Hello,

We equip the line crews of a grid operator, who inspect remote power lines on foot and by van. Battery drones land too often for them. We need a hydrogen fuel cell hexacopter, 40 a year, at about €32,000 each.

It should stay up for 2.5 hours with its camera, and carry 5 kg of other equipment in the camera's place. Take-off mass is 22 kg at most. The fuel cell is to give 1,800 W on a nominal 50 V supply that never exceeds 60 V. Opposite motors stand 1,550 mm apart, to suit the operator's landing pads. If the fuel cell stops at full mass, we need one minute of powered flight to get down. One button must kill the drives and shut off the gas.

The depots already own the cylinders: 9 litres, 350 bar, 164 mm across, 528 mm long, with an M18 x 1.5 neck. A crew must be able to change one without tools. Equipment bolts on with four M4 screws on 120 x 80 mm. The camera measures 59 x 41 x 21 mm; it must stay level, look straight down, and turn 120 degrees to either side.

The aircraft travels in a van bay of 850 x 850 mm, 700 mm high; anything that comes off it goes in a separate case. Crews make it ready by hand in the dark, and no mistake of theirs may leave a rotor turning the wrong way. Expect showers, air up to 35 °C, and touchdowns of 2 g at full mass.

The builder is a small-lot machine and sheet-metal shop that assembles by hand. It can't laminate carbon, and the budget covers two production moulds or dies at most, simple formers aside.

Please tell us what you would build, and where it falls short.

Regards,
Integration team

The designer's answer:

**What hovering costs**

Mass and power decide everything else. At 22 kg each of six rotors lifts 22 x 9.81 / 6 = 36 N. On a 1,550 mm circle neighbouring rotors stand 775 mm apart, so the largest sensible propeller is 736 mm, with 39 mm between discs. I buy it in carbon, balanced. It makes 36 N at 2,400 rpm and 1.2 N m, which is 300 W at the shaft. Six of them, with losses, draw about 2.2 kW. The motor is a flat outrunner rated for 1.5 N m and 2 N m at peak, on two 8 x 19 x 6 bearings, with no gearing. At its 3,000 rpm limit thrust is 36 x (3000/2400)² = 56 N. I size the structure for 60 N.

The fuel cell's 1,800 W therefore can't hover 22 kg alone; it lifts about 19 kg. A battery must cover the difference and also the emergency descent. I use two nine-cell packs of 2,000 mAh, 2 x 33.3 x 2 = 133 Wh. A converter between packs and bus would add mass and heat. Nine cells stand at 33.3 to 37.2 V, just where the loaded stack stands, so ideal diodes are enough and the two sources share by themselves.

**Where the cylinder and the stack go**

The cylinder could hang under the belly, but at 528 mm long it would fill the place where the camera looks down and equipment hangs. I lay it on top, fore and aft, in a trough in the cover, whose skin rests on two printed saddles. Two hook-and-loop straps hold it. The regulator stays on the cylinder, and its 6 mm hose pushes in.

The stack is 172 mm high over its end plates, and the body is only 100 mm deep. Inside, it would also starve of air: at full load it sheds (1.25 - 0.605) V x 55 x 54 A = 1.9 kW of heat. It hangs under the belly on four rubber mounts, with two 80 mm fans drawing air through it from the nose.

**The stack**

Fifty-five cells give 55 V unloaded, under the 60 V limit, and 33.3 V at 54 A, which is 1,800 W. Graphite plates 3 mm thick would weigh 79 g each, or 4.4 kg a stack. A plate of 0.08 mm stainless foil weighs 9.4 g and its folded air fin 11.4 g, or 1.2 kg a stack. At 2,200 a year the foil plates earn one of my two tools, a progressive die. The ribs are embossed 0.3 mm deep, and folded foil fins 2 mm high make the air ways. Ten M3 rods draw the pile down with about 11.5 kN, or 1.15 kN each, between milled end plates.

**Carrying the arms without carbon**

A formed polycarbonate shell is cheap at 40 a year, but as a structure it is too soft. A round PC stub of 45 x 2 mm has about a tenth of the bending stiffness of a 38 x 1 mm aluminium tube. So the shell is only a skin. Inside it a tube spar runs from each arm socket to a milled shoe, and the six shoes are screwed between two 2 mm aluminium plates 60 mm apart. At 60 N a spar sees 60 x 0.637 = 38 N m at its shoe. Its section modulus is 1,048 mm³, so the stress is 36 MPa. The heads of the shoes' lower screws pass through 9 mm holes in the skin and bear on the aluminium, because PC under a screw head creeps and the preload goes.

Folding arms would suit the van, but they don't fit. The joints stand 365 mm from the centre and from each other, while an arm with its pod is 465 mm long: folded sideways it hits the next stub, folded up it stands 857 mm high, and folded down it hits the ground, 392 mm below. So the arms plug in. A 35 mm spigot enters its socket by 39.5 mm, brings two power and six signal contacts with it, and is drawn home by a fluted M44 x 1.5 collar that turns by hand. Two 3 mm key pins enter before the contacts meet. On clockwise arms socket and spigot are fitted half a turn round, so an arm of the wrong hand won't enter with its motor upright. Past a single key it would still enter upside down, so the second key stands 90 degrees from the first on anticlockwise arms and 120 degrees on clockwise ones. The 30 degrees between them are 10 mm at the slots, and the wrong arm enters neither way up.

The arm tube is also 38 x 1 mm. A 6 mm drain underneath lets rain out ahead of the plug. The bending there is 22 MPa, roughly 65 to 70 MPa at the hole's edge, under the 97 MPa that 6061-T6 endures for 5 x 10⁸ cycles.

At 240 a year the motor pods get the second tool, an injection mould. This lets me mould in the motor's pillars, the arm's seat and seven floor vents. The spoked motor draws air through these, past the speed controller's fins.

The propellers' hubs would fit motors of either hand, so two 3 mm pins stand in each motor's hub, 17 mm from the axis on anticlockwise motors and 10 mm on clockwise ones. The shop drills each propeller from below to match. The pins stand out 9 mm, and the propeller's screws reach only 6 mm past its hub, so a wrong one can't be screwed down. Turned by 45 degrees, a clockwise propeller does drop over the outer pins with two of its screw holes, but then no screw meets a thread. The pins of a pair face each other, which keeps the balance.

**Landing and looking**

At 2 g each leg takes 22 x 9.81 x 2 / 4 = 108 N. A 12 x 2.5 mm leg sees that over 189 mm, so 136 MPa. The 10 x 2 mm skid sees it from the foot's middle to the leg, 175 mm, so 221 MPa. That rules out soft tube, and both are 7075-T6. A milled beam joins each left and right leg, so the belly gets their lift but not their bending.

A 2 mm aluminium plate hangs at the nose. It carries the gimbal, or the equipment on four M4 nuts. The 5 kg sits 140 mm ahead of the centre, which costs each of the four fore and aft rotors about 2.6 N up or down. The gimbal has three direct-drive motors of 0.035 N m. A head of 100 g that is 10 mm out of balance needs 0.01 N m. Silicone balls keep rotor vibration from the camera.

**Wiring, gas and order of building**

Stack and packs end on a round power board, and reach the bus through its fuses, switches and diodes in their plus lines. The power button opens both switches, and two normally closed valves then shut, one at the regulator's outlet and one at the stack. With the stack's valve alone, a torn hose would leak on. A guarded button on the handset trips a latch on the power board, which opens the same switches. The packs feed this latch through the power button, so it holds when the receiver loses its power, and only that button clears it. The receiver is set so that lost radio contact doesn't trip it. Each arm gets a 14 AWG pair and a signal pair inside its tube. The stack's 10 AWG leads come up through the belly side by side.

The centre frame is built first and bonded into the lower shell, and then the upper shell closes the body. Board, deck, landing gear, stack and gimbal follow. The deck is a ring, so the board's terminals are reached through its middle before the saddles go on. One latch frees the cover once the cylinder is off, and the packs are charged in place through a socket at the tail.

**Check against the brief**

- Motor spacing 1,550 mm: met, 1,549 mm at propeller height.
- 1,800 W, under 60 V: power missed, as the fans take 40 W of 33.3 V x 54 A. Two more cells would cover that, but aren't in the model yet. Voltage met on paper, 55 V at most, 57 V with them. The nominal 50 V is missed in any hover, and most at full load. Will 33.3 V do, or is a converter, which the model lacks, worth its mass and heat, with packs of more cells to match it?
- 22 kg with 5 kg aboard: over on paper, and to be tested. I budgeted 15.5 kg empty, but the parts add up to about 17.1 kg. Without gimbal and camera that makes 21.8 kg loaded, and 22.0 kg with hydrogen, before glue, paint and the power board's components. The kilogram in the next point must come out for this too.
- 2.5 hours: missed as drawn. At 17.1 kg hover takes about 1.5 kW, at most 40 A above 37.2 V. That uses 207 g of hydrogen, and the cylinder holds about 216 g at 15 °C. Thinner air at 35 °C makes it 207 x (308 / 288)^0.5 = 214 g, and the fans' 40 W bring it to about 220 g, before purging and electronics. A kilogram must come out of frame and arms, with their strength worked out anew, and the model doesn't have that yet; it saves 207 x (1 - (16.1 / 17.1)^1.5) = 18 g. Whether the 216 - 220 + 18 = 14 g then spare also covers purging, electronics and the gas left in the cylinder, a full-length flight must show.
- One minute after a stack failure: met on paper. Half the reserve is kept for it: 66 Wh / 2.2 kW = 1.8 minutes.
- One button: met on paper, and still to be tested. The circuit is laid out to cut the drives, and the gas at both ends of the hose. The cylinder's own valve is still shut by hand, so a leak at the regulator itself would go on until then. Only an electric valve ahead of it, still to be added, would stop that. The power button sits between the rear rotors, which is why the handset has a button that does the same.
- Van bay: met, 733 x 653 x 622 mm without arms. Their case is still to be drawn.
- Equipment holes: met, 120 x 80 mm. Screw heads stand 2.2 mm below the plate there, so flat equipment needs 3 mm spacers, which the model lacks.
- Camera: pan met, 150 degrees either way. Straight down is met on paper. A stop right there would lose the view when wind tips the nose up, so tilt runs 30 degrees past it, and the flight controller limits the lean to 30 degrees. The head reaches 31 mm from its tilt axis and the nearest screw heads stand 32 mm away, so it clears. Levelling is to be tested, and turned far aft a wide lens also sees the fuel cell. Will that do, or must the gimbal move forward?
- Cylinder change without tools: met only if each cylinder keeps a regulator of its own, as that screws into the neck. Hose and sensor lead unplug by hand, and the regulator's gas valve shares the sensor's plug. The cradle suits 164 mm, the thread M18 x 1.5. Will the depots buy a regulator for each?
- Assembly by hand: met on paper. Keys 90 degrees apart don't enter slots 120 degrees apart, nor the other way about, so an arm of the wrong hand stays out. A propeller of the wrong hand stops 9 mm short of its seat, where its screws don't reach the thread, or sits with its screw holes 45 degrees off the threads. After a change of motor the workshop must still check its pins and which way it turns.
- 2 g touchdown: to be tested. Flat on four feet, legs and skids hold on paper, at 136 and 221 MPa against a yield of 500. On two feet the skid sees 442 MPa and on one foot up to 884, past its yield, so tilted landings must be worked out, with a thicker skid if need be. The printed tees need a drop test.
- Showers and 35 °C: to be tested. Motors and stack are open to the air. The temperature of the power board's copper should be measured at full current. The fans' flow through the stack must be worked out: 1,900 W / (1.15 x 1,005 x 40 K) = 0.041 m³/s at least, to stay under its 75 °C cut-out.
- €32,000: not costed. Two hard tools, formed shells, laser-cut plates and printed brackets serve it. It must be priced before release.
- Two moulds or dies: met if the air fins fold on a simple former and the membranes' supplier has a tool for their beads. Both must be settled.

The main weakness is flight at full mass. The reserve adds 400 to 570 W for only about 8 minutes before the aircraft must land. Equipment of about 2 kg stays within what the stack lifts alone. Are 8 minutes with 5 kg enough? If not, the cells must grow to 111 x 2.2 / 1.8 = 136 cm².

design.py (build123d, millimetres) builds the pieces and their assembly, and ends with product, the parts list, where each made piece names the folder of its shop programs. Its other words: bodies: what moves as one, the first standing still; joins: how the copies of a body hold; joints: a tree, each at 0 in the pose drawn; cables: drawn only; order: each copy with the way it comes from, and how far; show: about six seconds of the product at work; yearly: how many are made in a year; spec: the ratings, loads, sizes and flows of such a product; drives: what moves each axis; tools: tool points with their payload; balances: it walks, flies, swims or balances. Part 1 of 4:

FILE: design.py
import math
from copy import deepcopy
from functools import cache

from build123d import *
from build123d.topology import SkipClean


# Hydrogen fuel cell hexacopter. The nose is -y and +x is its left side; the arms stand at 0, 60 ... 300 degrees.


def sin(a):
    return math.sin(math.radians(a))


def cos(a):
    return math.cos(math.radians(a))


def tan(a):
    return math.tan(math.radians(a))


def polar(r, a):
    return r * cos(a), r * sin(a)


def both_sides(*spots):
    return [(side * x, y) for side in (1, -1) for x, y in spots]


def corners(x, y):
    return both_sides((x, y), (x, -y))


CLEAR = {2: 2.4, 2.5: 2.9, 3: 3.4, 4: 4.5}  # clearance holes, ISO 273
PITCH = {2: 0.4, 2.5: 0.45, 3: 0.5, 4: 0.7}
BOND = 0.15  # glue line
UP = (Align.CENTER, Align.CENTER, Align.MIN)
DOWN = (Align.CENTER, Align.CENTER, Align.MAX)

# ---- Shell
ARMS = 6
BEARINGS = range(0, 360, 360 // ARMS)
NOSE, TAIL = 270, 90
SEAM_Z = 390  # the glue line between the two halves
SAUCER_R, RIM_R, SHELL = 192, 50, 2
BELLY_R, BELLY_Z = SAUCER_R - RIM_R, SEAM_Z - RIM_R
LAND_Z = 42  # the gasket's land, above the seam
LIP_R, LIP_H, LIP_LEAN = 157, 8, 12  # rain lip inside the cover
STUB_D, STUB_END, STUB_BLEND = 45, 352, 16
STUB_ROOT, STUB_ROOT_SIZES = 160, (39, 26, 41)  # half width, height above and below the seam
STUB_SEAT, STUB_STEP = 310, 10  # round from this radius on
BLISTER_X, BLISTER_R, BLISTER_DROP, BLISTER_EDGE, BLISTER_DRAFT = 166, 30, 63, 19, 3
LAP_T, LAP_SPAN, LAP_RISE, LAP_TALL, LAP_SEAT = 1.8, 24, 24, 52, 6  # strips bonded across the seam
CLIP_SCREWS = [(NOSE - 3.2, 43), (NOSE + 3.2, 43)]  # bearing, and height angle on the rim
CLIP_BED, CLIP_RELIEF = 0.05, 0.9  # the relief clears the formed edge of the gasket's land
LATCH_SCREWS = [(TAIL - 3.8, 38), (TAIL + 3.8, 38)]
STOP_SCREWS, STOP_SPAN, STOP_R, STOP_H = [(TAIL - 9, 43), (TAIL + 9, 43)], 5, 168.2, 50  # take the latch's pull
CLIP_PEG_X, CLIP_PEG_Z, CLIP_PEG_D, CLIP_PEG_TIP = 9, 7, 5, 159  # level pegs that enter the cover's nose
BUTTONS, BUTTON_D = [(TAIL - 8.5, 13), (TAIL + 8.5, 13)], 12
LAMP, LAMP_D = (TAIL, -12), 8
CHARGE_SOCKET = (TAIL + 8.5, -12)  # in a hole of the lamp's size
GASKET_R, GASKET_T, GASKET_GAP = (160, 168), 3, 2  # squeezed by a third
DRAIN_D = 3  # in the belly and both blisters

# ---- Inside the body
DOUBLER_R, DOUBLER_T = 139, 2
FLOOR_Z = BELLY_Z + SHELL + DOUBLER_T
STRAP_Y, STRAP_W, STRAP_T = 57, 22, 1.5
SADDLE_SCREW_X, SADDLE_W, SADDLE_H, SADDLE_BEAM, SADDLE_FOOT, SADDLE_CORNER = 60, 30, 82, 14, 3, 12
POST_H = 60
POSTS = corners(SADDLE_SCREW_X, STRAP_Y)
DECK_R, DECK_OPENING, DECK_T = 150, 76, 2  # a ring: every terminal and plug of the power board is reached through it
DECK_Z = FLOOR_Z + POST_H + DECK_T  # its upper face
DECK_NOTCH, DECK_WAYS = (56, 90), [(0, -88), (-92, -92)]  # the flight controller's leads go down the notch
SHOE_R, SHOE_L, SHOE_WALL, SHOE_WEB, SHOE_CORNER, SHOE_SCREW_X = 120, 36, 2.2, 12, 6, 10  # six shoes tie the spars to doubler and deck
SHOE_SCREWS = [polar(SHOE_R + u, a) for a in BEARINGS for u in (SHOE_SCREW_X, -SHOE_SCREW_X)]
HEAD_WAY = 9  # the heads of shoe and post screws and the payload's hangers pass through the skin, which would creep, and bear on the doubler
PACK_SOCKETS, PACK_SOCKET_H, PACK_SOCKET_UNDER, PACK_SOCKET_FLANGE, PACK_SOCKET_BODY = both_sides((98, 89)), 22, 10, 3, (21, 10.5)
PACK_SOCKET_SCREWS = [(x + u, y) for x, y in PACK_SOCKETS for u in (16, -16)]  # XT90 panel socket
GROMMETS, GROMMET_D = [(112, 57), (96, 57), (0, -98), (30, 112)], 12  # the stack's two leads pass side by side
BOARD_R, BOARD_T, BOARD_LIFT = 75, 1.6, 20
BOARD_Z = BELLY_Z + SHELL + BOARD_LIFT
BOARD_HOLES = [polar(63, a + 15) for a in BEARINGS]
STACK_TERMINALS, PACK_TERMINALS = [(7.5, -49), (-7.5, -49)], [(-48, 26), (48, 26)]  # minus and plus
PILOT_SOCKET, GIMBAL_SOCKET, BUTTON_SOCKET, CONTROLLER_SOCKET, CHARGE_HEADER = (-50.5, 5), (29.3, 20), (5.25, 68), (2.75, 59.5), (-8.25, 68.2)
CUT_SOCKET, CUT_LEAD_X = (-8, -66), -2.4  # the handset's cut-off; its lead shares the control receiver's way through the deck
PACK, PACK_X, TRAY_WALL, TRAY_FLOOR, TRAY_WAY, TRAY_SCREW_Y = (42, 128, 36), 110, 1.8, 6.5, 4, 72
PACK_STRAP_W, TRAY_SCREWS = 20, corners(PACK_X, TRAY_SCREW_Y)
PILOT, PILOT_PAD, PILOT_Y = (82, 50, 16), 4, 117
GNSS_AT, GNSS, SHELF_T, SHELF_FOOT = (-127, -97), (36, 12), 2, (14, 40)  # clear of the cylinder, on the side away from the stack's leads
RECEIVER_AT, RECEIVER = (0, -122), (44, 26, 12)

# ---- Cover and cylinder
COVER_Z, COVER_WALL = SEAM_Z + LAND_Z + GASKET_GAP, 1.6
DOME_R, DOME_DROP = 190, 89  # the dome's centre lies this far under the cover's rim
SCOOP_X, SCOOP_FLOOR, SCOOP_LEAN, SCOOP_FALL = 111, 24, 12, 4
SLOT_X, SLOT, SLOT_CORNER = 85, (7, 32), 3  # the straps pass here with their rings
VENTS, VENT_D = corners(138, 9), 4  # in the floor of each scoop
KEEPER_SCREWS, KEEPER_T = [(TAIL - 4.2, 30.4), (TAIL + 4.2, 30.4)], 1.2
TANK_R, TANK_L, TANK_Y, TANK_Z, TANK_DOME = 82, 528, -20, 535, 62
WRAP, LINER = 3.5, 1  # 9 litres inside
HOOP_T, POLE_RINGS = 0.6, [(27, 1.4), (17, -1), (8, -3.5)]  # the barrel's hoop winding, and where the windings close at the nose: radius, and depth behind the dome's tip
NECK_D, NECK_OUT, NECK_THREAD = 30, 6, 20
PAD_T, PAD_ARC = 3, 110
TROUGH_R = TANK_R + PAD_T
VALVE_Y, OUTLET_X = 40, 69  # from the neck's face to the regulator's barrel, and along that to its outlet

# ---- Arm: x runs along it from the socket's face
JOINT_R, JOINT_Z, DIHEDRAL, ARM_L = 365, 392, 3.5, 413
TUBE_D, TUBE_WALL, TUBE_L = 38, 1, 363
THREAD_D, THREAD_P, THREAD_L = 44, 1.5, 8  # M44 x 1.5
PLUG_D, PLUG_L, PLUG_PLAY, WAY_D = 35, 39.5, 0.08, 30
SOCKET_D, SOCKET_L, SOCKET_DEPTH = 40.6, 54, 42
MOUTH_D, MOUTH_L, MOUTH_LEAD = 36.4, 12, 2  # wider than the O-ring, which passes the key slot untouched and is squeezed by a cone beyond it
FLANGE_D, FLANGE_T, SPIGOT_L = 41.5, 2, 32
SPIGOT_D = TUBE_D - 2 * TUBE_WALL - BOND
RING_X, RING_GROOVE_D, RING_GROOVE_W, RING_CORD = -18, 32.6, 2.2, 1.5
KEY_D, KEY_HOLE, KEY_X, KEY_SLOT = 3, 2.98, -8.5, (3.1, 11)  # pressed in with retaining compound; they enter before the contacts meet
KEY_TURNS = (0, 90), (0, 120)  # the two keys of anticlockwise and of clockwise arms
INSERT_PIN, INSERT_PIN_HOLE, INSERT_PIN_TIP, INSERT_PIN_XS = (2, 4), 1.98, 13.3, (-48, -33)  # clock the two contact inserts
PELLET_X, PELLET_HOLE, PELLET_FLOOR, PELLET_L = -4.5, 3, 19.9, 2  # brakes the collar on its thread
STUB_SCREW_X, STUB_SCREW_TURNS = -46, range(45, 360, 90)  # beyond the socket's bore, where its wall holds a thread
TUBE_SCREW_X, TUBE_SCREW_TURNS = 15, (90, 270)
TUBE_DRAIN_X, TUBE_DRAIN_D = SPIGOT_L + 4, 6  # underneath: rain from the open pod runs down the tube, and leaves ahead of the spigot and its plug
SPAR_L, SPAR_SEAT, SPAR_SEAT_BORE = 211, 28, 32  # carries the arm on from its socket to its shoe
TUBE_NOTCH, POD_RIVET_X, POD_RIVET_HOLE, POD_RIVET_SEAT, POD_RIVET_BULB = (4, 6), -64, 3.2, 21.5, 4.6  # key and blind rivet of the pod, underneath
COLLAR_D, COLLAR_FROM, COLLAR_LIP, COLLAR_SKIRT_D, COLLAR_SKIRT = 50, -16, 2.5, 46.2, 6
FLUTES, FLUTE_D, FLUTE_DEPTH, FLUTE_L = 20, 6, 0.9, 16
FLUTE_SPOTS = [polar(COLLAR_D / 2 - FLUTE_DEPTH + FLUTE_D / 2, 360 / FLUTES * (k + 0.5)) for k in range(FLUTES)]

# ---- Pod and motor: z is the motor's axis, from the arm's centre line
POD_SIDE = [(49.3, 29), (51.1, 16), (51.8, 0), (51.3, -16), (48.5, -28), (38, -35)]
POD_INSIDE = [(47.8, 31), (47.3, -20), (45.4, -27.2), (37.5, -32)]  # straight, so that the core draws
POD_NECK, POD_NECK_D, POD_NECK_ROOT, POD_NECK_BLEND, DRAFT = -84, 43, (23.4, 22.4), (9, 1.2), 0.6  # the blend by its length and depth
DRAINS = [(-22, 26), (-22, -26)]  # in the flat of the floor
# The motor's spoked bell draws air through the pod: in by the floor, over the speed controller's fins, and out through seat and motor
POD_VENTS = [(32, 0, 20, 9), (31.5, 14.5, 17, 6), (31.5, -14.5, 17, 6), (26, 24, 15, 6), (26, -24, 15, 6), (0, 31, 10, 18), (0, -31, 10, 18)]  # x, y, length, width
SEAT_Z, SEAT_T, SEAT_D, SEAT_WAY_R = 2, 2, 88, 30
MOTOR_Z = SEAT_Z + SEAT_T
MOTOR_D, MOTOR_RIM, MOTOR_H, MOTOR_PCD = 88, 24, 35, 35
STATOR_D, STATOR_BORE, STATOR_Z, STATOR_H, SLOTS, POLES, SPOKES = 81, 56, 10, 8, 36, 42, 8
SHAFT_D, BEARING_D, BEARING_W, BEARING_ZS = 8, 19, 6, (3, 16)
MOTOR_SCREWS = [polar(MOTOR_PCD / 2, a) for a in range(45, 360, 90)]
PILLAR_D, PILLAR_CAP, PILLAR_WELL, RIB, RIB_ROOT = 14, 3, 9.6, 1.8, 0.8
LIMITER, WASHER = (4.2, 6, PILLAR_CAP), (4.3, 9, 0.8)  # the limiter takes the motor screw's preload, the washer the lift
ESC, ESC_X, ESC_Z = (12, 50, 25), 27, -27
ESC_FINS, ESC_FIN, ESC_FIN_PITCH = 13, (8, 0.8), 3  # 93 cm2 with the case: 30 K over the air at 7 W

# ---- Propeller, carbon, 29 x 12 inch, bought balanced: 36 N at 2400 rpm and 1.2 N m, 60 N at 3100 rpm and 1.9 N m
PROP_D, PROP_PITCH, PROP_EDGE, BLADE_STATIONS = 736, 305, 0.9, 24
HUB_D, HUB_H, HUB_BORE, DISC_T = 44, 12, 10, 2
HUB_SCREWS = [polar(17, a) for a in range(45, 360, 90)]
HUB_PINS, HUB_PIN, HUB_PIN_WAY = [[(0, r), (0, -r)] for r in (17, 10)], (3, 14), 10  # anticlockwise and clockwise; they hold a wrong propeller beyond its screws' reach, or 45 degrees off the threads
BLADE_ROWS = [  # radius, ahead of and behind the pitch axis, thickness, share of the full twist
    (14, 14, 14, 10.5, 0), (30, 14, 16, 9, 0.25), (50, 16, 21, 7, 0.62), (72, 18, 27, 5.5, 0.9), (96, 20, 32, 4.6, 1),
    (125, 22, 34, 4.1, 1), (160, 23, 33, 3.8, 1), (200, 22, 31, 3.5, 1), (240, 20, 28, 3.1, 1), (280, 18, 24, 2.7, 1),
    (320, 15, 20, 2.3, 1), (350, 13, 17, 1.9, 1), (PROP_D / 2, 11, 15, 1.6, 1)]
PROP_TURNS = (90, 93, 90, 86, 90, 91)

# ---- Landing gear
SKID_X, SKID_Z, SKID_D, SKID_WALL, SKID_L = 319, 14, 10, 2, 636
FOOT_D, FOOT_L, FOOT_Y, FOOT_GROOVES, FOOT_GROOVE = 28, 104, 250, 5, (2, 1.5)
LEG_Y, LEG_D, LEG_WALL, LEG_LEAN, LEG_R, LEG_ARC = 75, 12, 2.5, 4, 312, 62
LEG_START, LEG_LOW, LEG_HIGH = 15, 27, 26  # above the skid, and its two straights
LEG_PIN, LEG_PIN_HOLE = 9, 3.2  # cross screw, from its top
TEE_D, TEE_H, TEE_SLEEVE, TEE_SCREW_Z, TEE_FLAT = 17, 42, (15, 24), 10, 6.5
SKID_RING = (SKID_D + 0.2, 14, 5)  # a stop for each tee, toward the skid's middle
BEAM_W, BEAM_H, BEAM_HOLE, BEAM_BORE, BEAM_SCREWS = 17, 12, 12.2, 24, (68, 88)  # joins a left and a right leg
HOSE_X, HOSE_D, CLIP_WALL, CLIP_REACH = 10, 6, 1.2, 8  # P-clips
LEG_SLOPE = 90 - LEG_LEAN - LEG_ARC
LEG_FOOT = Vector(SKID_X - LEG_START * sin(LEG_LEAN), 0, SKID_Z + LEG_START * cos(LEG_LEAN))
LEG_KNEE = LEG_FOOT + LEG_LOW * Vector(-sin(LEG_LEAN), 0, cos(LEG_LEAN))
LEG_CENTRE = LEG_KNEE - LEG_R * Vector(cos(LEG_LEAN), 0, sin(LEG_LEAN))
LEG_HIP = LEG_CENTRE + LEG_R * Vector(sin(LEG_SLOPE), 0, cos(LEG_SLOPE))
LEG_WAY = Vector(-cos(LEG_SLOPE), 0, sin(LEG_SLOPE))
LEG_TOP = LEG_HIP + LEG_HIGH * LEG_WAY

# ---- Fuel cell: 55 open-cathode cells of 111 cm2, 55 V unloaded and 33.3 V at 54 A (0.49 A/cm2), 1800 W
# A cell is a ribbed foil plate, a framed membrane with its sealing beads, and a folded fin. The nuts draw the pile down by 9 mm, until the frames'
# thick ends meet the plates: 11 kN on the diffusion layers (1 MPa) and 0.5 kN on the beads, or 1.2 kN a rod, half of its proof load
CELLS, CELL_L, CELL_W, FOIL_T, INSULATOR_T, END_T, CREEPAGE = 55, 216, 68, 0.5, 1, 8, 2
PLATE_T, GAS_DEPTH, MEA_T, FIN_T, FIN_H, FIN_PITCH, FIN_WALLS = 0.08, 0.3, 0.4, 0.05, 2, 1.5, 126  # gilded stainless foil
FIELD_L, GAS_RIBS, GAS_PITCH, GAS_RIB, GAS_FLANK = 188, 17, 3.4, (180, 1.6), 45  # a rib by its flat top
THROATS, THROAT_W, THROAT_PITCH = 4, 0.8, 1.5  # ways from port to field; the lands between them back the foil against the seal under it
BEAD_W, BEAD_GROOVE, SEAL_GIVE = 0.8, 1.4, 0.075  # a bead gives a fifth of its height, at 0.9 MPa
BEAD_LOOP, BEAD_CORNER, BEAD_PORT_R = (192, 62), 2, 5.6  # its centre line, round the field and round each port
PORT_X, PORT_D, GUIDES, GUIDE_D = 101, 6, both_sides((101, 23)), 4
END_L, END_W = CELL_L + 2 * CREEPAGE, CELL_W + 2 * CREEPAGE  # end plates and insulators stand out beyond all that is live
RODS, LUG_R = [(x, side * (END_W / 2 + 4)) for side in (-1, 1) for x in range(-88, 89, 44)], 4.5
ROD_L, GUIDE_L = 184, 184  # the loose pile is 181 over its end plates: the guide rods pass through both, and the nuts start on the tie rods, which are screwed flush into the base plate
PORT_RING, PORT_RING_SEAT = (6.5, 1.8), 10.6  # squeezed to the height of collector and insulator
STACK_PLAY = 1  # by which the drawn height may be off either way
END_POCKETS, END_FLOOR, END_CORNER = [(x, 32, 52) for x in (22, -22, 66, -66)], 3, 4  # x, length, width
BRACKET_T, BRACKET_W, BRACKET_LUG, BRACKET_SCREWS = 3, 22, 12, corners(102, 32)
MOUNTS, MOUNT_D, MOUNT_NECK, MOUNT_H, MOUNT_LIP = corners(126, 42), 18, 12, 13, 5  # bolted right through: the rubber is only ever pressed
MOUNT_SLEEVE, MOUNT_WASHER = (4.2, 8, SHELL + MOUNT_H + BRACKET_T + MOUNT_LIP), (4.3, MOUNT_D, 1.5)
VALVE, VALVE_SCREW_Y = (16, 30, 12), 11
STACK_TOP = BELLY_Z - BRACKET_T - MOUNT_H - END_T  # inner faces of the two end plates
CELL_PITCH, END_LAYERS = PLATE_T + GAS_DEPTH + MEA_T + FIN_H, INSULATOR_T + FOIL_T
STACK_H = CELLS * CELL_PITCH + PLATE_T + 2 * END_LAYERS
STACK_Z = STACK_TOP - STACK_H
STACK_MID, CELL_Z = STACK_Z + STACK_H / 2, STACK_Z + END_LAYERS
TAB_Y, TAB_W, TAB_L, SOLDER = 16, 14, 12, 0.05  # each collector's tab is turned toward the cells, and lap-soldered behind its bar
BAR_T, SIDE_GAP, LUG_T, LUG_L, LUG_BARREL, LUG_ZS = 1.5, 1, 0.8, 12, 5.6, (306, 276)  # the minus and the plus stud
BOOT, BOOT_WALL, BOOT_L = (10, 8), 1, 17  # covers of the studs
MONITOR_Y, MONITOR_W, MONITOR_GAP, MONITOR_HOLE, MONITOR_SOCKET_Z = -16, 30, 3, 3.2, 307
MONITOR_CLIP_Y, MONITOR_CLIP_W, MONITOR_JAW, MONITOR_NOTCH, MONITOR_PLAY = -18, 8, (7, 1.6), (3, 4), 0.1  # the clip at the board's foot: its jaws by height and thickness, and the board's notch by depth and width
TAP_ZS, TAP_Y = [CELL_Z + k * CELL_PITCH + PLATE_T / 2 for k in (*range(0, CELLS, 7), CELLS)], -11  # the monitor's spring pins
TAP_TAB, TAP_PIN_D = (1, 5), 2.5  # each plate's tab for a pin
FILTER_L, FILTER_H, FILTER_T, PROBE, PROBE_CELLS, PROBE_WAY = 192, STACK_H - 2 * (INSULATOR_T + 0.3), 4, (1.3, 30), (18, 36), 48  # two thermistors lie in the air ways
SHROUD_SCREW_X, SHROUD_WALL, SHROUD_KNEE, SHROUD_BACK, SHROUD_END = 66, 1.6, 46, 68, (204, 195)  # its end by width and lower edge
CHEEK_INSET = 0.6  # a three-cornered cheek under each side wall props the sloping floor
SHROUD_TOP, SHROUD_FOOT, PROBE_HOLE_Y = STACK_TOP + 1, STACK_Z - 0.2, 44.5  # roof and floor meet the end plates, clear of the outermost fins
LEDGE_Y, LEDGE_Z, LEAD_CLIPS_AT = 51, 307, [(x, 56) for x in range(-72, 41, 56)]  # the plus lead is clipped to this step in the roof, well under the hose
FAN, FAN_DEPTH, FAN_FLANGE, FAN_HOLES, FAN_X, FAN_Z = 80, 38, 4, 71.5, 42, 239
CONTROLLER, CONTROLLER_Z, CONTROLLER_SCREW_X = (160, 34, 36), 298, 60

# ---- Payload plate and gimbal
PAYLOAD_W, PAYLOAD_Y, PAYLOAD_T, HANGER_H = 146, (-207, -50), 2, 24
HANGERS, PAYLOAD_WAY = both_sides((42, -120), (40, -58)), (0, -149)
PAYLOAD_AT = -140
PAYLOAD_NUTS = [(x, PAYLOAD_AT + y) for x, y in corners(60, 40)]  # four M4 on 120 x 80, for a payload in the gimbal's place
PAYLOAD_Z = BELLY_Z + SHELL - HANGER_H - PAYLOAD_T
GIMBAL_Y, PAN_POSE = -177, 20
SPACERS, SPACER_H = corners(15, 19), 20
BALLS, BALL_D, BALL_H, BALL_NECK, EAR_R = corners(26, 26), 16, 17, 7, 8
DROP_PIN, DROP_PIN_HEAD, DROP_PIN_PLAY, BALL_LIP = 2.6, (10, 1.2), 2, 1.6  # anti-drop pins through two of the balls
DAMPER_Z = PAYLOAD_Z - SPACER_H - PAYLOAD_T
CARRIER_Z, CARRIER_RISE = DAMPER_Z - BALL_H - PAYLOAD_T, 12
SERVO_D, SERVO_H, SERVO_BORE, SERVO_STATOR_D = 35, 17, 5, 28
SERVO_SCREWS = [polar(9.5, a) for a in (0, 120, 240)]
YOKE_T, YOKE_W, PAN_DROP, ROLL_BACK, TILT_OUT = 2, SERVO_D, 50, 53, 40
PAN_Z = CARRIER_Z + CARRIER_RISE - SERVO_H  # the pan rotor's face
CAMERA, CRADLE_T, BAND_X, BAND_W, BAND_T, BAND_DRAW, BAND_SCREW_Z = (59, 21, 41), 4, -11, 7, 1.6, 0.8, 25
CAMERA_X = TILT_OUT - SERVO_H - CRADLE_T - CAMERA[0] / 2
DRIVER, DRIVER_Y, CAMERA_SENSOR = (44, 26, 10), -124, (16, 12, 3)

# ---- Radio on the left rear stub
RADIO, RADIO_R, RADIO_Z, RADIO_TURN, AERIAL, AERIAL_NUT = (62, 36, 15), 240, 28, 22, (8, 86), 12


# ================================================================ Places

def arm_place(k):
    return Rot(0, 0, BEARINGS[k]) * Pos(JOINT_R, 0, JOINT_Z) * Rot(0, -DIHEDRAL, 0)


def joint_place(k):
    """Socket and spigot of a clockwise arm are fitted half a turn round, so that the first key refuses an upright arm of the other hand; the second refuses it any way up."""
    return arm_place(k) * Rot(180 * (k % 2), 0, 0)


def pod_place(k):
    return arm_place(k) * Pos(ARM_L, 0, 0)


def across(x, turn, r):
    """On an arm at x, r from its axis, with z pointing outward; turn 0 is on top."""
    return Pos(x, 0, 0) * Rot(turn, 0, 0) * Pos(0, 0, r)


def on_rim(bearing, rise, out=0):
    """On the shell's rim, with z along its outward normal; the origin is the middle of the seam."""
    return Rot(0, 0, bearing) * Pos(BELLY_R, 0, 0) * Rot(0, 90 - rise, 0) * Pos(0, 0, RIM_R + out)


def on_dome(bearing, rise, out=0):
    """The same on the cover's dome; the origin is the middle of its rim."""
    return Rot(0, 0, bearing) * Pos(0, 0, -DOME_DROP) * Rot(0, 90 - rise, 0) * Pos(0, 0, DOME_R + out)


def rim_point(rise, out):
    return BELLY_R + (RIM_R + out) * cos(rise), (RIM_R + out) * sin(rise)


def dome_point(rise, out):
    return (DOME_R + out) * cos(rise), COVER_Z - SEAM_Z - DOME_DROP + (DOME_R + out) * sin(rise)


def half_section(points):
    """A turned piece's (radius, z) outline, ready to revolve."""
    return Face(Wire.make_polygon([(r, 0, z) for r, z in points]))


def band(point, low, high, inner, outer, bearing):
    """A curved strip's section between two height angles, in the upright plane at that bearing."""
    with BuildSketch(Plane.XZ.rotated((0, 0, bearing))) as sketch:
        with BuildLine():
            for out in (inner, outer):
                ThreePointArc([point(a, out) for a in (low, (low + high) / 2, high)])
            for a in (low, high):
                Line(point(a, inner), point(a, outer))
        make_face()
    return sketch.sketch


ALONG = Rot(0, 90, 0)  # lays a turned piece's z along the arm
AFT = Rot(-90, 0, 0)  # lays it toward the tail
FLIP = Rot(0, 180, 0)
LEG_SCREWS = [spot for x in BEAM_SCREWS for spot in corners(x, LEG_Y)]
STUB_SCREWS = [arm_place(k) * across(STUB_SCREW_X, a, STUB_D / 2) for k in range(ARMS) for a in STUB_SCREW_TURNS]
CLINCHED = LEG_SCREWS + MOUNTS + HANGERS
CLIP_PEGS = [Pos(x, -CLIP_PEG_TIP, CLIP_PEG_Z) * Rot(90, 0, 0) for x in (CLIP_PEG_X, -CLIP_PEG_X)]  # their tips; z = 0 is the cover's rim


def stub_holes(upper):
    return [(Pos(0, 0, -SEAM_Z) * p, CLEAR[2.5]) for p in STUB_SCREWS if (p.position.Z > SEAM_Z) == upper]


def upper_holes():
    """Place and diameter of each hole that is drilled after forming."""
    return stub_holes(True) + [(on_rim(*at), CLEAR[3]) for at in CLIP_SCREWS + LATCH_SCREWS + STOP_SCREWS] + [(on_rim(*at), BUTTON_D + 0.5) for at in BUTTONS]


def lower_holes():
    sizes = ((LEG_SCREWS, CLEAR[4]), (MOUNTS, MOUNT_SLEEVE[1] + 0.5), (SHOE_SCREWS + POSTS + HANGERS, HEAD_WAY), (GROMMETS, GROMMET_D), ([(0, 0)], DRAIN_D))
    return (stub_holes(False) + [(Pos(*at, -RIM_R) * FLIP, d) for spots, d in sizes for at in spots]
            + [(Pos(*at, -BLISTER_DROP) * FLIP, DRAIN_D) for at in both_sides((BLISTER_X, 0))] + [(on_rim(*at), LAMP_D + 0.5) for at in (LAMP, CHARGE_SOCKET)])


def keeper_holes():
    return [(on_dome(*at), CLEAR[3]) for at in KEEPER_SCREWS]


def cover_holes():
    wall = math.sqrt(DOME_R ** 2 - (DOME_DROP + CLIP_PEG_Z) ** 2) - CLIP_PEG_TIP
    return (keeper_holes() + [(peg * Pos(0, 0, wall + 1), CLIP_PEG_D + 0.3) for peg in CLIP_PEGS]
            + [(Pos(x, y, SCOOP_FLOOR - (abs(x) - SCOOP_X) * tan(SCOOP_FALL)), VENT_D) for x, y in VENTS])


def pegs(spots, top=2, depth=8):
    """Cylinders at (place, diameter), from top down along each place's z."""
    return [Solid.make_cylinder(d / 2, depth, Plane(place).offset(top - depth)) for place, d in spots]


# ================================================================ Body

def oval(r, inset):
    """A stub's section at radius r: two half ellipses that meet at its widest line."""
    flare = (max(STUB_SEAT - r, 0) / (STUB_SEAT - STUB_ROOT)) ** 1.25
    half, above, below = (STUB_D / 2 - inset + flare * (size - STUB_D / 2) for size in STUB_ROOT_SIZES)
    mid = (JOINT_Z - SEAM_Z + (max(r, STUB_SEAT) - JOINT_R) * tan(DIHEDRAL)) * (1 - flare)
    points = [(r, half * sin(a), mid - (below if cos(a) > 0 else above) * cos(a)) for a in range(0, 360, 30)]
    return Face(Wire(Edge.make_spline(points, periodic=True, parameters=list(range(len(points) + 1)))))


def stub(inset):
    """One arm stub along +x: oval at the root, round where the socket sits."""
    with BuildPart() as part:
        loft([oval(r, inset) for r in range(STUB_ROOT, JOINT_R, STUB_STEP)])
    return part.part


@cache
def hull(inset):
    """The saucer with its six stubs, inset from the outside; z = 0 is the seam."""
    with BuildPart() as part:
        with BuildSketch(Plane.XZ.rotated((0, 0, 30))):
            SlotCenterToCenter(2 * BELLY_R, 2 * (RIM_R - inset))
            split(bisect_by=Plane.YZ)
        revolve(axis=Axis.Z)
        with PolarLocations(0, ARMS):
            add(stub(inset))
        fillet(part.edges(Select.NEW), STUB_BLEND + inset)
    return part.part


def blister(inset):
    with BuildPart() as part:
        with Locations((0, 0, inset - BLISTER_DROP)):
            Cone(BLISTER_R - inset, BLISTER_R - inset + 41 * tan(BLISTER_DRAFT), 41, align=UP)
        fillet(part.edges().sort_by(Axis.Z)[0], BLISTER_EDGE - inset)
    return part.part


@cache
def upper_skin(inset):
    """The upper half, solid, with the gasket's land and the rain lip running on upward."""
    with BuildPart() as part:
        add(hull(inset))
        split(bisect_by=Plane.XY.offset(LAND_Z - inset), keep=Keep.BOTTOM)
        with Locations((0, 0, LAND_Z - 5)):
            foot = LIP_R + 5 * tan(LIP_LEAN) - inset / cos(LIP_LEAN)
            Cone(foot, foot - 15 * tan(LIP_LEAN), 15, align=UP)
    return part.part


@cache
def lower_skin(inset):
    """The lower half, solid, with a blister under each side arm."""
    with BuildPart() as part:
        add(hull(inset))
        with PolarLocations(BLISTER_X, 2):
            add(blister(inset))
    return part.part


def sixth(outer, inner, height):
    """The wall between two skins, for one stub, trimmed at the seam and the stub's end."""
    lift = math.copysign(BOND / 2, height)
    with BuildPart() as wedge:
        with BuildSketch(Plane.XY.offset(lift)):
            Polygon((0, 0), (STUB_END, -STUB_END * tan(180 / ARMS)), (STUB_END, STUB_END * tan(180 / ARMS)), align=None)
        extrude(amount=height - lift)
    return (outer & wedge.part) - (inner & wedge.part)


def turned_copy(shape, angle):
    return deepcopy(shape).rotate(Axis.Z, angle)


def make_upper_shell():
    wall = sixth(upper_skin(0), upper_skin(SHELL), LAND_Z + LIP_H)
    with BuildPart() as part:
        add([turned_copy(wall, a) for a in BEARINGS])
        with SkipClean():
            add(pegs(upper_holes()), mode=Mode.SUBTRACT)
    return part.part


def make_lower_shell():
    side, corner = sixth(lower_skin(0), lower_skin(SHELL), -BLISTER_DROP - 1), sixth(hull(0), hull(SHELL), -RIM_R - 1)
    with BuildPart() as part:
        add([turned_copy(corner if a % 180 else side, a) for a in BEARINGS])
        with SkipClean():
            add(pegs(lower_holes()), mode=Mode.SUBTRACT)
    return part.part


def lap(bearing, high, screws=(), fittings=()):
    """A strip bonded inside the seam, with bosses for screws and flat seats for panel fittings."""
    under = -SHELL - BOND
    with BuildPart() as part:
        revolve(band(rim_point, -LAP_RISE, high, under - LAP_T, under, bearing - LAP_SPAN / 2), Axis.Z, LAP_SPAN)
        bosses = pegs([(on_rim(*at), 7.6) for at in screws], under - 1, 9) + pegs([(on_rim(*at), d + 6) for at, d in fittings], under - 1.2, LAP_SEAT + under - 1.2)
        if bosses:
            with SkipClean():
                add(bosses)
                add(pegs([(on_rim(*at), 2.3) for at in screws] + [(on_rim(*at), d + 0.6) for at, d in fittings], 0, 14), mode=Mode.SUBTRACT)
    return part.part


def make_seam_lap():
    return lap(0, LAP_RISE)


def make_nose_lap():
    return lap(NOSE, LAP_TALL, CLIP_SCREWS)


def make_tail_lap():
    return lap(TAIL, LAP_TALL, LATCH_SCREWS + STOP_SCREWS, [(at, BUTTON_D) for at in BUTTONS] + [(at, LAMP_D) for at in (LAMP, CHARGE_SOCKET)])


def make_nose_clip():
    """The cover's nose slides onto its two pegs, which are level, so that no pull can cam it off."""
    with BuildPart() as part:
        with BuildSketch(Plane.XZ.rotated((0, 0, NOSE - 5.5))):
            with BuildLine():
                ThreePointArc([rim_point(a, CLIP_BED) for a in (34, 43, 52)])
                Polyline(rim_point(52, CLIP_BED), rim_point(56, CLIP_RELIEF), dome_point(28.6, 0.3), dome_point(31.5, 0.3), dome_point(31.5, 4), dome_point(29.3, 8), rim_point(52, 7), rim_point(36, 5), rim_point(34, CLIP_BED))
            make_face()
        revolve(axis=Axis.Z, revolution_arc=11)
        with Locations([Pos(0, 0, COVER_Z - SEAM_Z) * peg for peg in CLIP_PEGS]):
            add(Solid.revolve(half_section([(0, 0), (CLIP_PEG_D / 2 - 0.8, 0), (CLIP_PEG_D / 2, 0.8), (CLIP_PEG_D / 2, 8), (0, 8)]), 360, Axis.Z))
        for at in CLIP_SCREWS:
            with Locations(on_rim(*at, 3)):
                Cylinder(CLEAR[3] / 2, 10, mode=Mode.SUBTRACT)
                Cylinder(3.1, 10, align=UP, mode=Mode.SUBTRACT)
    return part.part


def make_cover_stop():
    """Stands behind the cover's rim, on the tail's centre line."""
    with BuildPart() as part:
        with BuildSketch(Plane.XZ.rotated((0, 0, TAIL - STOP_SPAN / 2))):
            with BuildLine():
                ThreePointArc([rim_point(a, CLIP_BED) for a in (34, 43, 52)])
                Polyline(rim_point(52, CLIP_BED), rim_point(56, CLIP_RELIEF), (STOP_R, COVER_Z - SEAM_Z - 0.6), (STOP_R, STOP_H - 2), (STOP_R + 1.2, STOP_H), (STOP_R + 4, STOP_H),
                         rim_point(52, 7), rim_point(36, 5), rim_point(34, CLIP_BED))
            make_face()
        revolve(axis=Axis.Z, revolution_arc=STOP_SPAN)
        with Locations(on_rim(TAIL, STOP_SCREWS[0][1], 3)):
            Cylinder(CLEAR[3] / 2, 10, mode=Mode.SUBTRACT)
            Cylinder(3.1, 10, align=UP, mode=Mode.SUBTRACT)
    return part.part


def make_doubler():
    """The centre frame's lower plate."""
    with BuildPart() as part:
        with BuildSketch():
            Circle(DOUBLER_R)
            Circle(48, mode=Mode.SUBTRACT)
            for spot, size in (((0, 104), (80, 40)), ((0, -100), (48, 48))):
                with Locations(spot):
                    RectangleRounded(*size, 14, mode=Mode.SUBTRACT)
            with Locations((Vector(GROMMETS[0]) + Vector(GROMMETS[1])) / 2):
                SlotCenterToCenter(math.dist(*GROMMETS[:2]), GROMMET_D + 4, mode=Mode.SUBTRACT)
            for spots, d in ((POSTS + SHOE_SCREWS, CLEAR[4]), (CLINCHED, 5.4), (BOARD_HOLES, 4.2)):
                with Locations(spots):
                    Circle(d / 2, mode=Mode.SUBTRACT)
        extrude(amount=DOUBLER_T)
    return part.part


SHOE_AXIS_Z, SHOE_BORE = JOINT_Z - (JOINT_R - SHOE_R) * tan(DIHEDRAL), TUBE_D + BOND


def shoe_outline():
    """Across the arm: a sleeve round the spar, and a web from the doubler up to the deck."""
    width = TUBE_D + 2 * SHOE_WALL
    with BuildSketch() as sketch:
        SlotCenterToCenter(SHOE_L * tan(DIHEDRAL), width, rotation=90)
        with Locations((0, FLOOR_Z - SHOE_AXIS_Z)):
            Rectangle(SHOE_WEB, POST_H, align=(Align.CENTER, Align.MIN))
        fillet([v for v in sketch.vertices() if abs(abs(v.X) - SHOE_WEB / 2) < 0.01 and abs(v.Y) < width / 2 + 1], SHOE_CORNER)
    return sketch.sketch


SHOE_TAPS = [((0, z - SHOE_AXIS_Z, x), (0, inward, 0)) for z, inward in ((FLOOR_Z, 1), (FLOOR_Z + POST_H, -1)) for x in (SHOE_SCREW_X, -SHOE_SCREW_X)]  # mouth, way in


def make_spar_shoe():
    """y is up and z points outward; the bore rises with the arm."""
    outline = shoe_outline()
    with BuildPart() as part:
        extrude(outline, SHOE_L / 2, both=True)
        Cylinder(SHOE_BORE / 2, 2 * SHOE_L, rotation=(-DIHEDRAL, 0, 0), mode=Mode.SUBTRACT)
        with Locations([Plane(at, z_dir=way) for at, way in SHOE_TAPS]):
            Cylinder(4 / 2, TUBE_D / 2, align=UP, mode=Mode.SUBTRACT)
    return part.part


def make_spar():
    with BuildPart() as part:
        with BuildSketch():
            Circle(TUBE_D / 2)
            Circle(TUBE_D / 2 - TUBE_WALL, mode=Mode.SUBTRACT)
        extrude(amount=-SPAR_L)
    return part.part


def make_deck():
    """The centre frame's upper plate."""
    with BuildPart() as part:
        with BuildSketch():
            Circle(DECK_R)
            Circle(DECK_OPENING, mode=Mode.SUBTRACT)
            RectangleRounded(*DECK_NOTCH, 6, align=(Align.CENTER, Align.MIN), mode=Mode.SUBTRACT)
            for spots, d in ((POSTS + SHOE_SCREWS, CLEAR[4]), (TRAY_SCREWS, 5.4), (PACK_SOCKET_SCREWS, CLEAR[3]), (DECK_WAYS, GROMMET_D)):
                with Locations(spots):
                    Circle(d / 2, mode=Mode.SUBTRACT)
            with Locations(corners(PACK_X, 40)):
                RectangleRounded(34, 36, 12, mode=Mode.SUBTRACT)
            with Locations(PACK_SOCKETS):
                RectangleRounded(*(size + 1.5 for size in PACK_SOCKET_BODY), 3, mode=Mode.SUBTRACT)
        extrude(amount=DECK_T)
    return part.part


def make_receiver_shelf():
    """Holds the satellite receiver out beyond the deck's rim; x points to the middle of the body."""
    with BuildPart() as part:
        with BuildSketch():
            Circle(GNSS[0] / 2 - 1)
            with Locations((SHELF_FOOT[0], 0)):
                RectangleRounded(*SHELF_FOOT, 3)
        extrude(amount=SHELF_T)
    return part.part


def make_power_board():
    with BuildPart() as part:
        with BuildSketch():
            Circle(BOARD_R)
            with Locations(BOARD_HOLES):
                Circle(3.2 / 2, mode=Mode.SUBTRACT)
        extrude(amount=BOARD_T)
    return part.part


def make_battery_tray():
    w, l = PACK[0] + 0.6, PACK[1] + 0.6
    with BuildPart() as part:
        with BuildSketch():
            RectangleRounded(w + 2 * TRAY_WALL, l + 2 * TRAY_WALL, 3)
        extrude(amount=TRAY_FLOOR + 9)
        with BuildSketch():
            SlotCenterToCenter(2 * TRAY_SCREW_Y, 12, rotation=90)
        extrude(amount=3)
        with Locations((0, 0, TRAY_FLOOR)):
            Box(w, l, 20, align=UP, mode=Mode.SUBTRACT)
        with BuildSketch():
            with GridLocations(0, 76, 1, 2):
                RectangleRounded(w - 10, 42, 5)
            with GridLocations(0, 2 * TRAY_SCREW_Y, 1, 2):
                Circle(CLEAR[4] / 2)
        extrude(amount=TRAY_FLOOR, mode=Mode.SUBTRACT)
        Box(2 * w, PACK_STRAP_W + 2, TRAY_WAY, align=UP, mode=Mode.SUBTRACT)  # over the strap and the heads of the shoe's screws
        with Locations(both_sides((w / 2 + 2, 0))):
            Box(4.6, PACK_STRAP_W + 2, 20, align=UP, mode=Mode.SUBTRACT)
    return part.part


def make_damping_pad():
    with BuildPart() as part:
        with BuildSketch():
            RectangleRounded(PILOT[0] - 4, PILOT[1] - 4, 4)
            RectangleRounded(PILOT[0] - 28, PILOT[1] - 28, 4, mode=Mode.SUBTRACT)
        extrude(amount=PILOT_PAD)
    return part.part


def make_radio_shoe():
    """A bed bonded on the stub; x runs along the stub from the middle of the body."""
    with BuildPart() as part:
        with BuildSketch(Plane.XY.offset(RADIO_Z)):
            with Locations((RADIO_R, 0)):
                RectangleRounded(40, 22, 4)
        extrude(amount=-12)
        add(stub(-BOND), mode=Mode.SUBTRACT)
    return part.part


# ================================================================ Cover and cradle

@cache
def dome(inset):
    """The cover, solid: a dome with the cylinder's trough and a scoop in each side; z = 0 is its rim."""
    with BuildPart() as part:
        with Locations(Plane((0, 0, -DOME_DROP), x_dir=(0, 0, -1), z_dir=(0, 1, 0))):
            Sphere(DOME_R - inset)
        split(bisect_by=Plane.XY.offset(-10))
        with BuildSketch(Plane.XZ):
            with Locations((0, TANK_Z - COVER_Z)):
                Circle(TROUGH_R + inset)
            with BuildSketch(mode=Mode.PRIVATE) as scoop:
                skew = inset / cos(SCOOP_LEAN + SCOOP_FALL)
                x, z = SCOOP_X - skew * (cos(SCOOP_FALL) - sin(SCOOP_LEAN)), SCOOP_FLOOR - skew * (cos(SCOOP_LEAN) - sin(SCOOP_FALL))
                Polygon((x, z), (x + 80, z - 80 * tan(SCOOP_FALL)), (x + 80, z + 90), (x - 90 * tan(SCOOP_LEAN), z + 90), align=None)
                fillet(scoop.vertices().sort_by_distance((x, z))[0], 7 + inset)
            add(scoop.sketch)
            add(mirror(scoop.sketch, Plane.YZ, mode=Mode.PRIVATE))
        extrude(amount=DOME_R, both=True, mode=Mode.SUBTRACT)
        ball = part.faces().filter_by(GeomType.SPHERE)
        fillet([e for f in ball for e in f.edges() if e.bounding_box().min.Z > 0 and e.bounding_box().size.Y > 1], 4 - inset)
    return part.part


def make_cover():
    with BuildPart() as part:
        add(dome(0))
        add(dome(COVER_WALL), mode=Mode.SUBTRACT)
        split(bisect_by=Plane.XY)
        with BuildSketch():
            with Locations(corners(SLOT_X, STRAP_Y)):
                RectangleRounded(*SLOT, SLOT_CORNER)
        with SkipClean():
            extrude(amount=DOME_R, clean=False, mode=Mode.SUBTRACT)
            add(pegs(cover_holes(), depth=10), mode=Mode.SUBTRACT)
    return part.part


def make_cover_gasket():
    """Keeps out driven rain; what runs down the straps leaves by the drains, past a varnished board."""
    with BuildPart() as part:
        with BuildSketch():
            Circle(GASKET_R[1])
            Circle(GASKET_R[0], mode=Mode.SUBTRACT)
        extrude(amount=GASKET_T)
    return part.part


def make_saddle():
    """Carries the cylinder through the cover onto two deck posts; its strap runs under the beam."""
    with BuildSketch() as beam:
        with Locations((0, SADDLE_BEAM)):
            Rectangle(2 * TANK_R, SADDLE_H - SADDLE_BEAM, align=(Align.CENTER, Align.MIN))
        fillet(beam.vertices().group_by(Axis.Y)[0], SADDLE_CORNER)
        with Locations((0, TANK_Z - DECK_Z)):
            Circle(TROUGH_R + COVER_WALL, mode=Mode.SUBTRACT)
    with BuildSketch() as windows:
        add(beam.sketch)
        offset(amount=-2.4)
        with Locations((0, 0), *both_sides((24, 0), (48, 0))):
            Rectangle(2.2, 4 * SADDLE_H, mode=Mode.SUBTRACT)
    with BuildPart() as part:
        Box(2 * TANK_R, SADDLE_W, SADDLE_BEAM + SADDLE_CORNER, align=UP)
        with Locations((0, 0, SADDLE_FOOT)):
            Box(2 * TANK_R, STRAP_W + 2, SADDLE_H, align=UP, mode=Mode.SUBTRACT)
        extrude(Plane.XZ * beam.sketch, SADDLE_W / 2, both=True)
        extrude(Plane.XZ * windows.sketch, SADDLE_W / 2, both=True, mode=Mode.SUBTRACT)
        with Locations(both_sides((SADDLE_SCREW_X, 0))):
            Cylinder(CLEAR[4] / 2, 2 * SADDLE_FOOT, mode=Mode.SUBTRACT)
            with Locations((0, 0, SADDLE_FOOT)):
                Cylinder(4.5, SADDLE_H, align=UP, mode=Mode.SUBTRACT)  # for the driver
    return part.part


def make_cradle_pad():
    with BuildPart() as part:
        with BuildSketch(Plane.XY.rotated((0, PAD_ARC / 2 + 90, 0))):
            with Locations((TANK_R + PAD_T / 2, 0)):
                Rectangle(PAD_T, SADDLE_W)
        revolve(axis=Axis((0, 0, 0), (0, -1, 0)), revolution_arc=PAD_ARC)
    return part.part


# ================================================================ Arm

SOCKET_END = -SOCKET_L - SPAR_SEAT

SOCKET_OUTSIDE = [(SPIGOT_D / 2 - 0.5, SOCKET_END), (SPIGOT_D / 2, SOCKET_END + 0.5), (SPIGOT_D / 2, -SOCKET_L),
                  (SOCKET_D / 2 - 0.5, -SOCKET_L), (SOCKET_D / 2, -SOCKET_L + 0.5), (SOCKET_D / 2, -THREAD_L - 1), (THREAD_D / 2 - 1, -THREAD_L - 1),
                  (THREAD_D / 2, -THREAD_L), (THREAD_D / 2, -1), (THREAD_D / 2 - 1, 0)]
SOCKET_BORE = [(MOUTH_D / 2 + 0.5, 0), (MOUTH_D / 2, -1.2), (MOUTH_D / 2, -MOUTH_L), (PLUG_D / 2, -MOUTH_L - MOUTH_LEAD), (PLUG_D / 2, -SOCKET_DEPTH), (WAY_D / 2, -SOCKET_DEPTH)]
SOCKET_WAY = [(WAY_D / 2, -SOCKET_L), (SPAR_SEAT_BORE / 2, -SOCKET_L - 4), (SPAR_SEAT_BORE / 2, SOCKET_END)]
PLUG_R, LAND_R = (PLUG_D - PLUG_PLAY) / 2, (MOUTH_D - PLUG_PLAY) / 2
SPIGOT_NOSE = [(PLUG_R - 0.5, -PLUG_L), (PLUG_R, -PLUG_L + 1), (PLUG_R, -MOUTH_L - 1), (LAND_R, 0.5 - MOUTH_L), (LAND_R, 0), (FLANGE_D / 2, 0)]
SPIGOT_TAIL = [(FLANGE_D / 2, FLANGE_T), (SPIGOT_D / 2, FLANGE_T), (SPIGOT_D / 2, SPIGOT_L - 0.5), (SPIGOT_D / 2 - 0.5, SPIGOT_L)]
COLLAR_TO = FLANGE_T + COLLAR_LIP
COLLAR_RELIEF = (THREAD_D / 2 + 0.2, -2)
COLLAR_OUTSIDE = [(COLLAR_D / 2 - 0.4, COLLAR_FROM), (COLLAR_D / 2, COLLAR_FROM + 0.4), (COLLAR_D / 2, COLLAR_TO - 0.8), (COLLAR_D / 2 - 0.8, COLLAR_TO)]
COLLAR_INSIDE = [(TUBE_D / 2 + 0.2, COLLAR_TO), (TUBE_D / 2 + 0.2, FLANGE_T), (COLLAR_RELIEF[0], FLANGE_T), COLLAR_RELIEF, (THREAD_D / 2, COLLAR_RELIEF[1]),
                 (THREAD_D / 2, COLLAR_FROM + COLLAR_SKIRT + 0.5), (THREAD_D / 2 + 0.5, COLLAR_FROM + COLLAR_SKIRT), (COLLAR_SKIRT_D / 2, COLLAR_FROM + COLLAR_SKIRT), (COLLAR_SKIRT_D / 2, COLLAR_FROM)]


def radial(x, turn, r):
    """The place that across() names, on a turned piece whose z lies along the arm."""
    return ALONG.inverse() * across(x, turn, r)


def stub_socket(turns):
    with BuildPart() as part:
        revolve(half_section(SOCKET_OUTSIDE + SOCKET_BORE + SOCKET_WAY), Axis.Z)
        with Locations([radial(STUB_SCREW_X, a, WAY_D / 2 - 1) for a in STUB_SCREW_TURNS]):
            Cylinder(2.5 / 2, 10, align=UP, mode=Mode.SUBTRACT)
        with Locations(radial(INSERT_PIN_XS[0], 180, INSERT_PIN_TIP)):
            Cylinder(INSERT_PIN_HOLE / 2, 10, align=UP, mode=Mode.SUBTRACT)
        with Locations([Rot(0, 0, a) * Pos(-PLUG_D / 2 - 2, 0, 0) for a in turns]):
            Box(8, *KEY_SLOT, align=DOWN, mode=Mode.SUBTRACT)
        with Locations(radial(PELLET_X, 180, PELLET_FLOOR)):
            Cylinder(PELLET_HOLE / 2, 4, align=UP, mode=Mode.SUBTRACT)
            Cone(0, PELLET_HOLE / 2, 0.3 * PELLET_HOLE, align=DOWN, mode=Mode.SUBTRACT)
    return part.part


def arm_spigot(turns):
    with BuildPart() as part:
        revolve(half_section(SPIGOT_NOSE + SPIGOT_TAIL + [(WAY_D / 2, SPIGOT_L), (WAY_D / 2, -PLUG_L)]), Axis.Z)
        with BuildSketch(Plane.XZ):
            with Locations((RING_GROOVE_D / 2 + 1, RING_X)):
                Rectangle(2, RING_GROOVE_W)
        revolve(axis=Axis.Z, mode=Mode.SUBTRACT)
        with Locations([radial(TUBE_SCREW_X, a, WAY_D / 2 - 1) for a in TUBE_SCREW_TURNS]):
            Cylinder(2.5 / 2, 6, align=UP, mode=Mode.SUBTRACT)
        with Locations([radial(KEY_X, a, WAY_D / 2 - 1) for a in turns]):
            Cylinder(KEY_HOLE / 2, 6, align=UP, mode=Mode.SUBTRACT)
        with Locations(radial(INSERT_PIN_XS[1], 180, INSERT_PIN_TIP)):
            Cylinder(INSERT_PIN_HOLE / 2, 6, align=UP, mode=Mode.SUBTRACT)
    return part.part


def make_stub_socket_ccw():
    return stub_socket(KEY_TURNS[0])


def make_stub_socket_cw():
    return stub_socket(KEY_TURNS[1])


def make_arm_spigot_ccw():
    return arm_spigot(KEY_TURNS[0])


def make_arm_spigot_cw():
    return arm_spigot(KEY_TURNS[1])


def make_collar():
    with BuildPart() as part:
        revolve(half_section(COLLAR_OUTSIDE + COLLAR_INSIDE), Axis.Z)
        with Locations([(x, y, COLLAR_TO) for x, y in FLUTE_SPOTS]):
            Cylinder(FLUTE_D / 2, FLUTE_L, align=DOWN, mode=Mode.SUBTRACT)
    return part.part


def make_arm_tube():
    with BuildPart() as part:
        with BuildSketch(Plane.XY.offset(FLANGE_T)):
            Circle(TUBE_D / 2)
            Circle(TUBE_D / 2 - TUBE_WALL, mode=Mode.SUBTRACT)
        extrude(amount=TUBE_L)
        with Locations([radial(TUBE_SCREW_X, a, TUBE_D / 2) for a in TUBE_SCREW_TURNS]):
            Cylinder(CLEAR[2.5] / 2, 6, mode=Mode.SUBTRACT)
        with Locations(radial(ARM_L + POD_RIVET_X, 180, TUBE_D / 2)):
            Cylinder(POD_RIVET_HOLE / 2, 6, mode=Mode.SUBTRACT)
        with Locations(radial(TUBE_DRAIN_X, 180, TUBE_D / 2)):
            Cylinder(TUBE_DRAIN_D / 2, 6, mode=Mode.SUBTRACT)
        with BuildSketch(Plane.YZ.offset(TUBE_D / 2)):
            with Locations((0, FLANGE_T + TUBE_L)):
                SlotOverall(2 * TUBE_NOTCH[1], TUBE_NOTCH[0], rotation=90)
        extrude(amount=-3 * TUBE_WALL, mode=Mode.SUBTRACT)
    return part.part


def pod_outside():
    """A cup that is widest at the arm's centre line, with the sleeve for the arm blended into it."""
    (rim_r, rim), (_, floor) = POD_SIDE[0], POD_SIDE[-1]
    with BuildPart() as part:
        with BuildSketch(Plane.YZ.offset(POD_NECK)):
            Circle(POD_NECK_D / 2)
        with BuildSketch(Plane.YZ.offset(-38)):
            Ellipse(*POD_NECK_ROOT)
        loft()
        chamfer(part.edges().sort_by(Axis.X)[0], *POD_NECK_BLEND[::-1], reference=part.faces().sort_by(Axis.X)[0])
        with BuildSketch(Plane.XZ):
            with BuildLine():
                Spline(POD_SIDE[:3], tangents=((0.22, -1), (0, -1)))
                Spline(POD_SIDE[2:], tangents=((0, -1), (-1, 0)))
                Polyline(POD_SIDE[-1], (0, floor), (0, rim), (rim_r, rim))
            make_face()
        revolve(axis=Axis.Z)
        fillet(part.edges(Select.NEW), 3)
    return part.part


def pod_well():
    with BuildPart() as part:
        with BuildSketch(Plane.XZ):
            with BuildLine():
                Polyline(POD_INSIDE[-1], (0, POD_INSIDE[-1][1]), (0, POD_INSIDE[0][1]), *POD_INSIDE[:2])
                ThreePointArc(POD_INSIDE[1:])
            make_face()
        revolve(axis=Axis.Z)
    return part.part


def pod_room():
    """The well, less the motor's four pillars, their ribs, and the rails for the speed controller."""
    floor, (x, y) = POD_INSIDE[-1][1] - 1, MOTOR_SCREWS[0]
    with BuildPart() as part:
        add(pod_well())
        with BuildSketch(Plane.XY.offset(SEAT_Z)):
            with Locations(corners(x, y + 23)):
                Rectangle(RIB, 38)
            with Locations([Pos(-x, v) * Rot(0, 0, math.copysign(150, v)) * Pos(19, 0) for v in (y, -y)]):
                Rectangle(32, RIB)
        extrude(amount=floor - SEAT_Z, taper=-DRAFT, mode=Mode.SUBTRACT)
        with Locations([(u, v, SEAT_Z) for u, v in MOTOR_SCREWS]):
            Cone(PILLAR_D / 2 + (SEAT_Z - floor) * tan(DRAFT), PILLAR_D / 2, SEAT_Z - floor, align=DOWN, mode=Mode.SUBTRACT)
        with BuildSketch(Plane.XY.offset(ESC_Z)):
            with Locations((ESC_X, 8), (ESC_X, -8)):
                Rectangle(ESC[0], RIB)
        extrude(amount=floor - ESC_Z, taper=-DRAFT, mode=Mode.SUBTRACT)
        fillet([e for e in part.edges().filter_by(GeomType.LINE, reverse=True) if e.center().Z < 0 and not e.is_interior], RIB_ROOT)
    return part.part


def pod_bore():
    """The tube's bonded seat, with the key that enters its notch, and the cable window; a slide forms all three."""
    seat, r, window = FLANGE_T + TUBE_L - ARM_L, TUBE_D / 2 + 0.08, TUBE_D / 2 - 0.6
    with BuildPart() as part:
        with Locations(ALONG):
            add(Solid.revolve(half_section([(0, POD_NECK), (r + (seat - POD_NECK) * tan(DRAFT), POD_NECK), (r, seat), (window, seat), (window - 9 * tan(DRAFT), seat + 9), (0, seat + 9)]), 360, Axis.Z))
        with Locations((seat, 0, -window + 0.3)):
            Box(TUBE_NOTCH[1], TUBE_NOTCH[0] - 0.1, 2, align=DOWN, mode=Mode.SUBTRACT)
    return part.part


def pod_pins():
    """The motor screws' wells from below, the drains, and the seat of the rivet through the tube."""
    floor, cap = POD_SIDE[-1][1], SEAT_Z - PILLAR_CAP
    well = [(0, floor), (PILLAR_WELL / 2 + (cap - floor) * tan(DRAFT), floor), (PILLAR_WELL / 2, cap), (LIMITER[1] / 2 + 0.09, cap), (LIMITER[1] / 2 + 0.05, SEAT_Z), (0, SEAT_Z)]
    with BuildPart() as part:
        with Locations(MOTOR_SCREWS):
            add(Solid.revolve(half_section(well), 360, Axis.Z))
        with Locations([(x, y, floor) for x, y in DRAINS]):
            Cone(2.1, 2, POD_INSIDE[-1][1] - floor, align=UP)
        with Locations((POD_RIVET_X, 0, -POD_RIVET_SEAT)):
            Cone(3.4, 3.3, 2, align=DOWN)
            Cylinder(POD_RIVET_HOLE / 2, POD_RIVET_SEAT - TUBE_D / 2 + 0.5, align=UP)
    return part.part


def pod_vents():
    """Their cores stand in the mould's cavity, and shut on the well."""
    with BuildPart() as part:
        with BuildSketch(Plane.XY.offset(POD_SIDE[-1][1])):
            for x, y, length, width in POD_VENTS:
                with Locations((x, y)):
                    RectangleRounded(length, width, 2.5)
        extrude(amount=ESC_Z - POD_SIDE[-1][1], taper=3)
        add(pod_well(), mode=Mode.SUBTRACT)
    return part.part


def make_pod():
    with BuildPart() as part:
        add(pod_outside())
        for hollow in (pod_room(), pod_bore(), pod_pins(), pod_vents()):
            add(hollow, mode=Mode.SUBTRACT)
    return part.part


def make_motor_seat():
    with BuildPart() as part:
        with BuildSketch():
            Circle(SEAT_D / 2)
            Circle(11, mode=Mode.SUBTRACT)
            with PolarLocations(SEAT_WAY_R, 4):
                SlotOverall(32, 16, rotation=90, mode=Mode.SUBTRACT)
            with Locations(MOTOR_SCREWS):
                Circle(CLEAR[4] / 2, mode=Mode.SUBTRACT)
        extrude(amount=SEAT_T)
    return part.part


def make_clamp_disc():
    with BuildPart() as part:
        with BuildSketch():
            Circle(HUB_D / 2)
            with Locations(HUB_SCREWS):
                Circle(CLEAR[3] / 2, mode=Mode.SUBTRACT)
        extrude(amount=DISC_T)
    return part.part


# ================================================================ Bought: propellers

def blade_chord(row):
    """Places across the chord at one station: (y, height of the chord line, upper face over it, lower face under it)."""
    r, ahead, behind, thick, share = row
    slope = share * PROP_PITCH / (2 * math.pi * max(r, 90))
    spots = []
    for k in range(11):
        u = 1 - cos(9 * k)
        y = ahead - u * (ahead + behind)
        swell = (thick - PROP_EDGE) * 2.6 * math.sqrt(u) * (1 - u)
        over = 0.5 + 0.3 * share
        spots.append((y, HUB_H / 2 + y * slope, PROP_EDGE / 2 + over * swell, PROP_EDGE / 2 + (1 - over) * swell))
    return spots
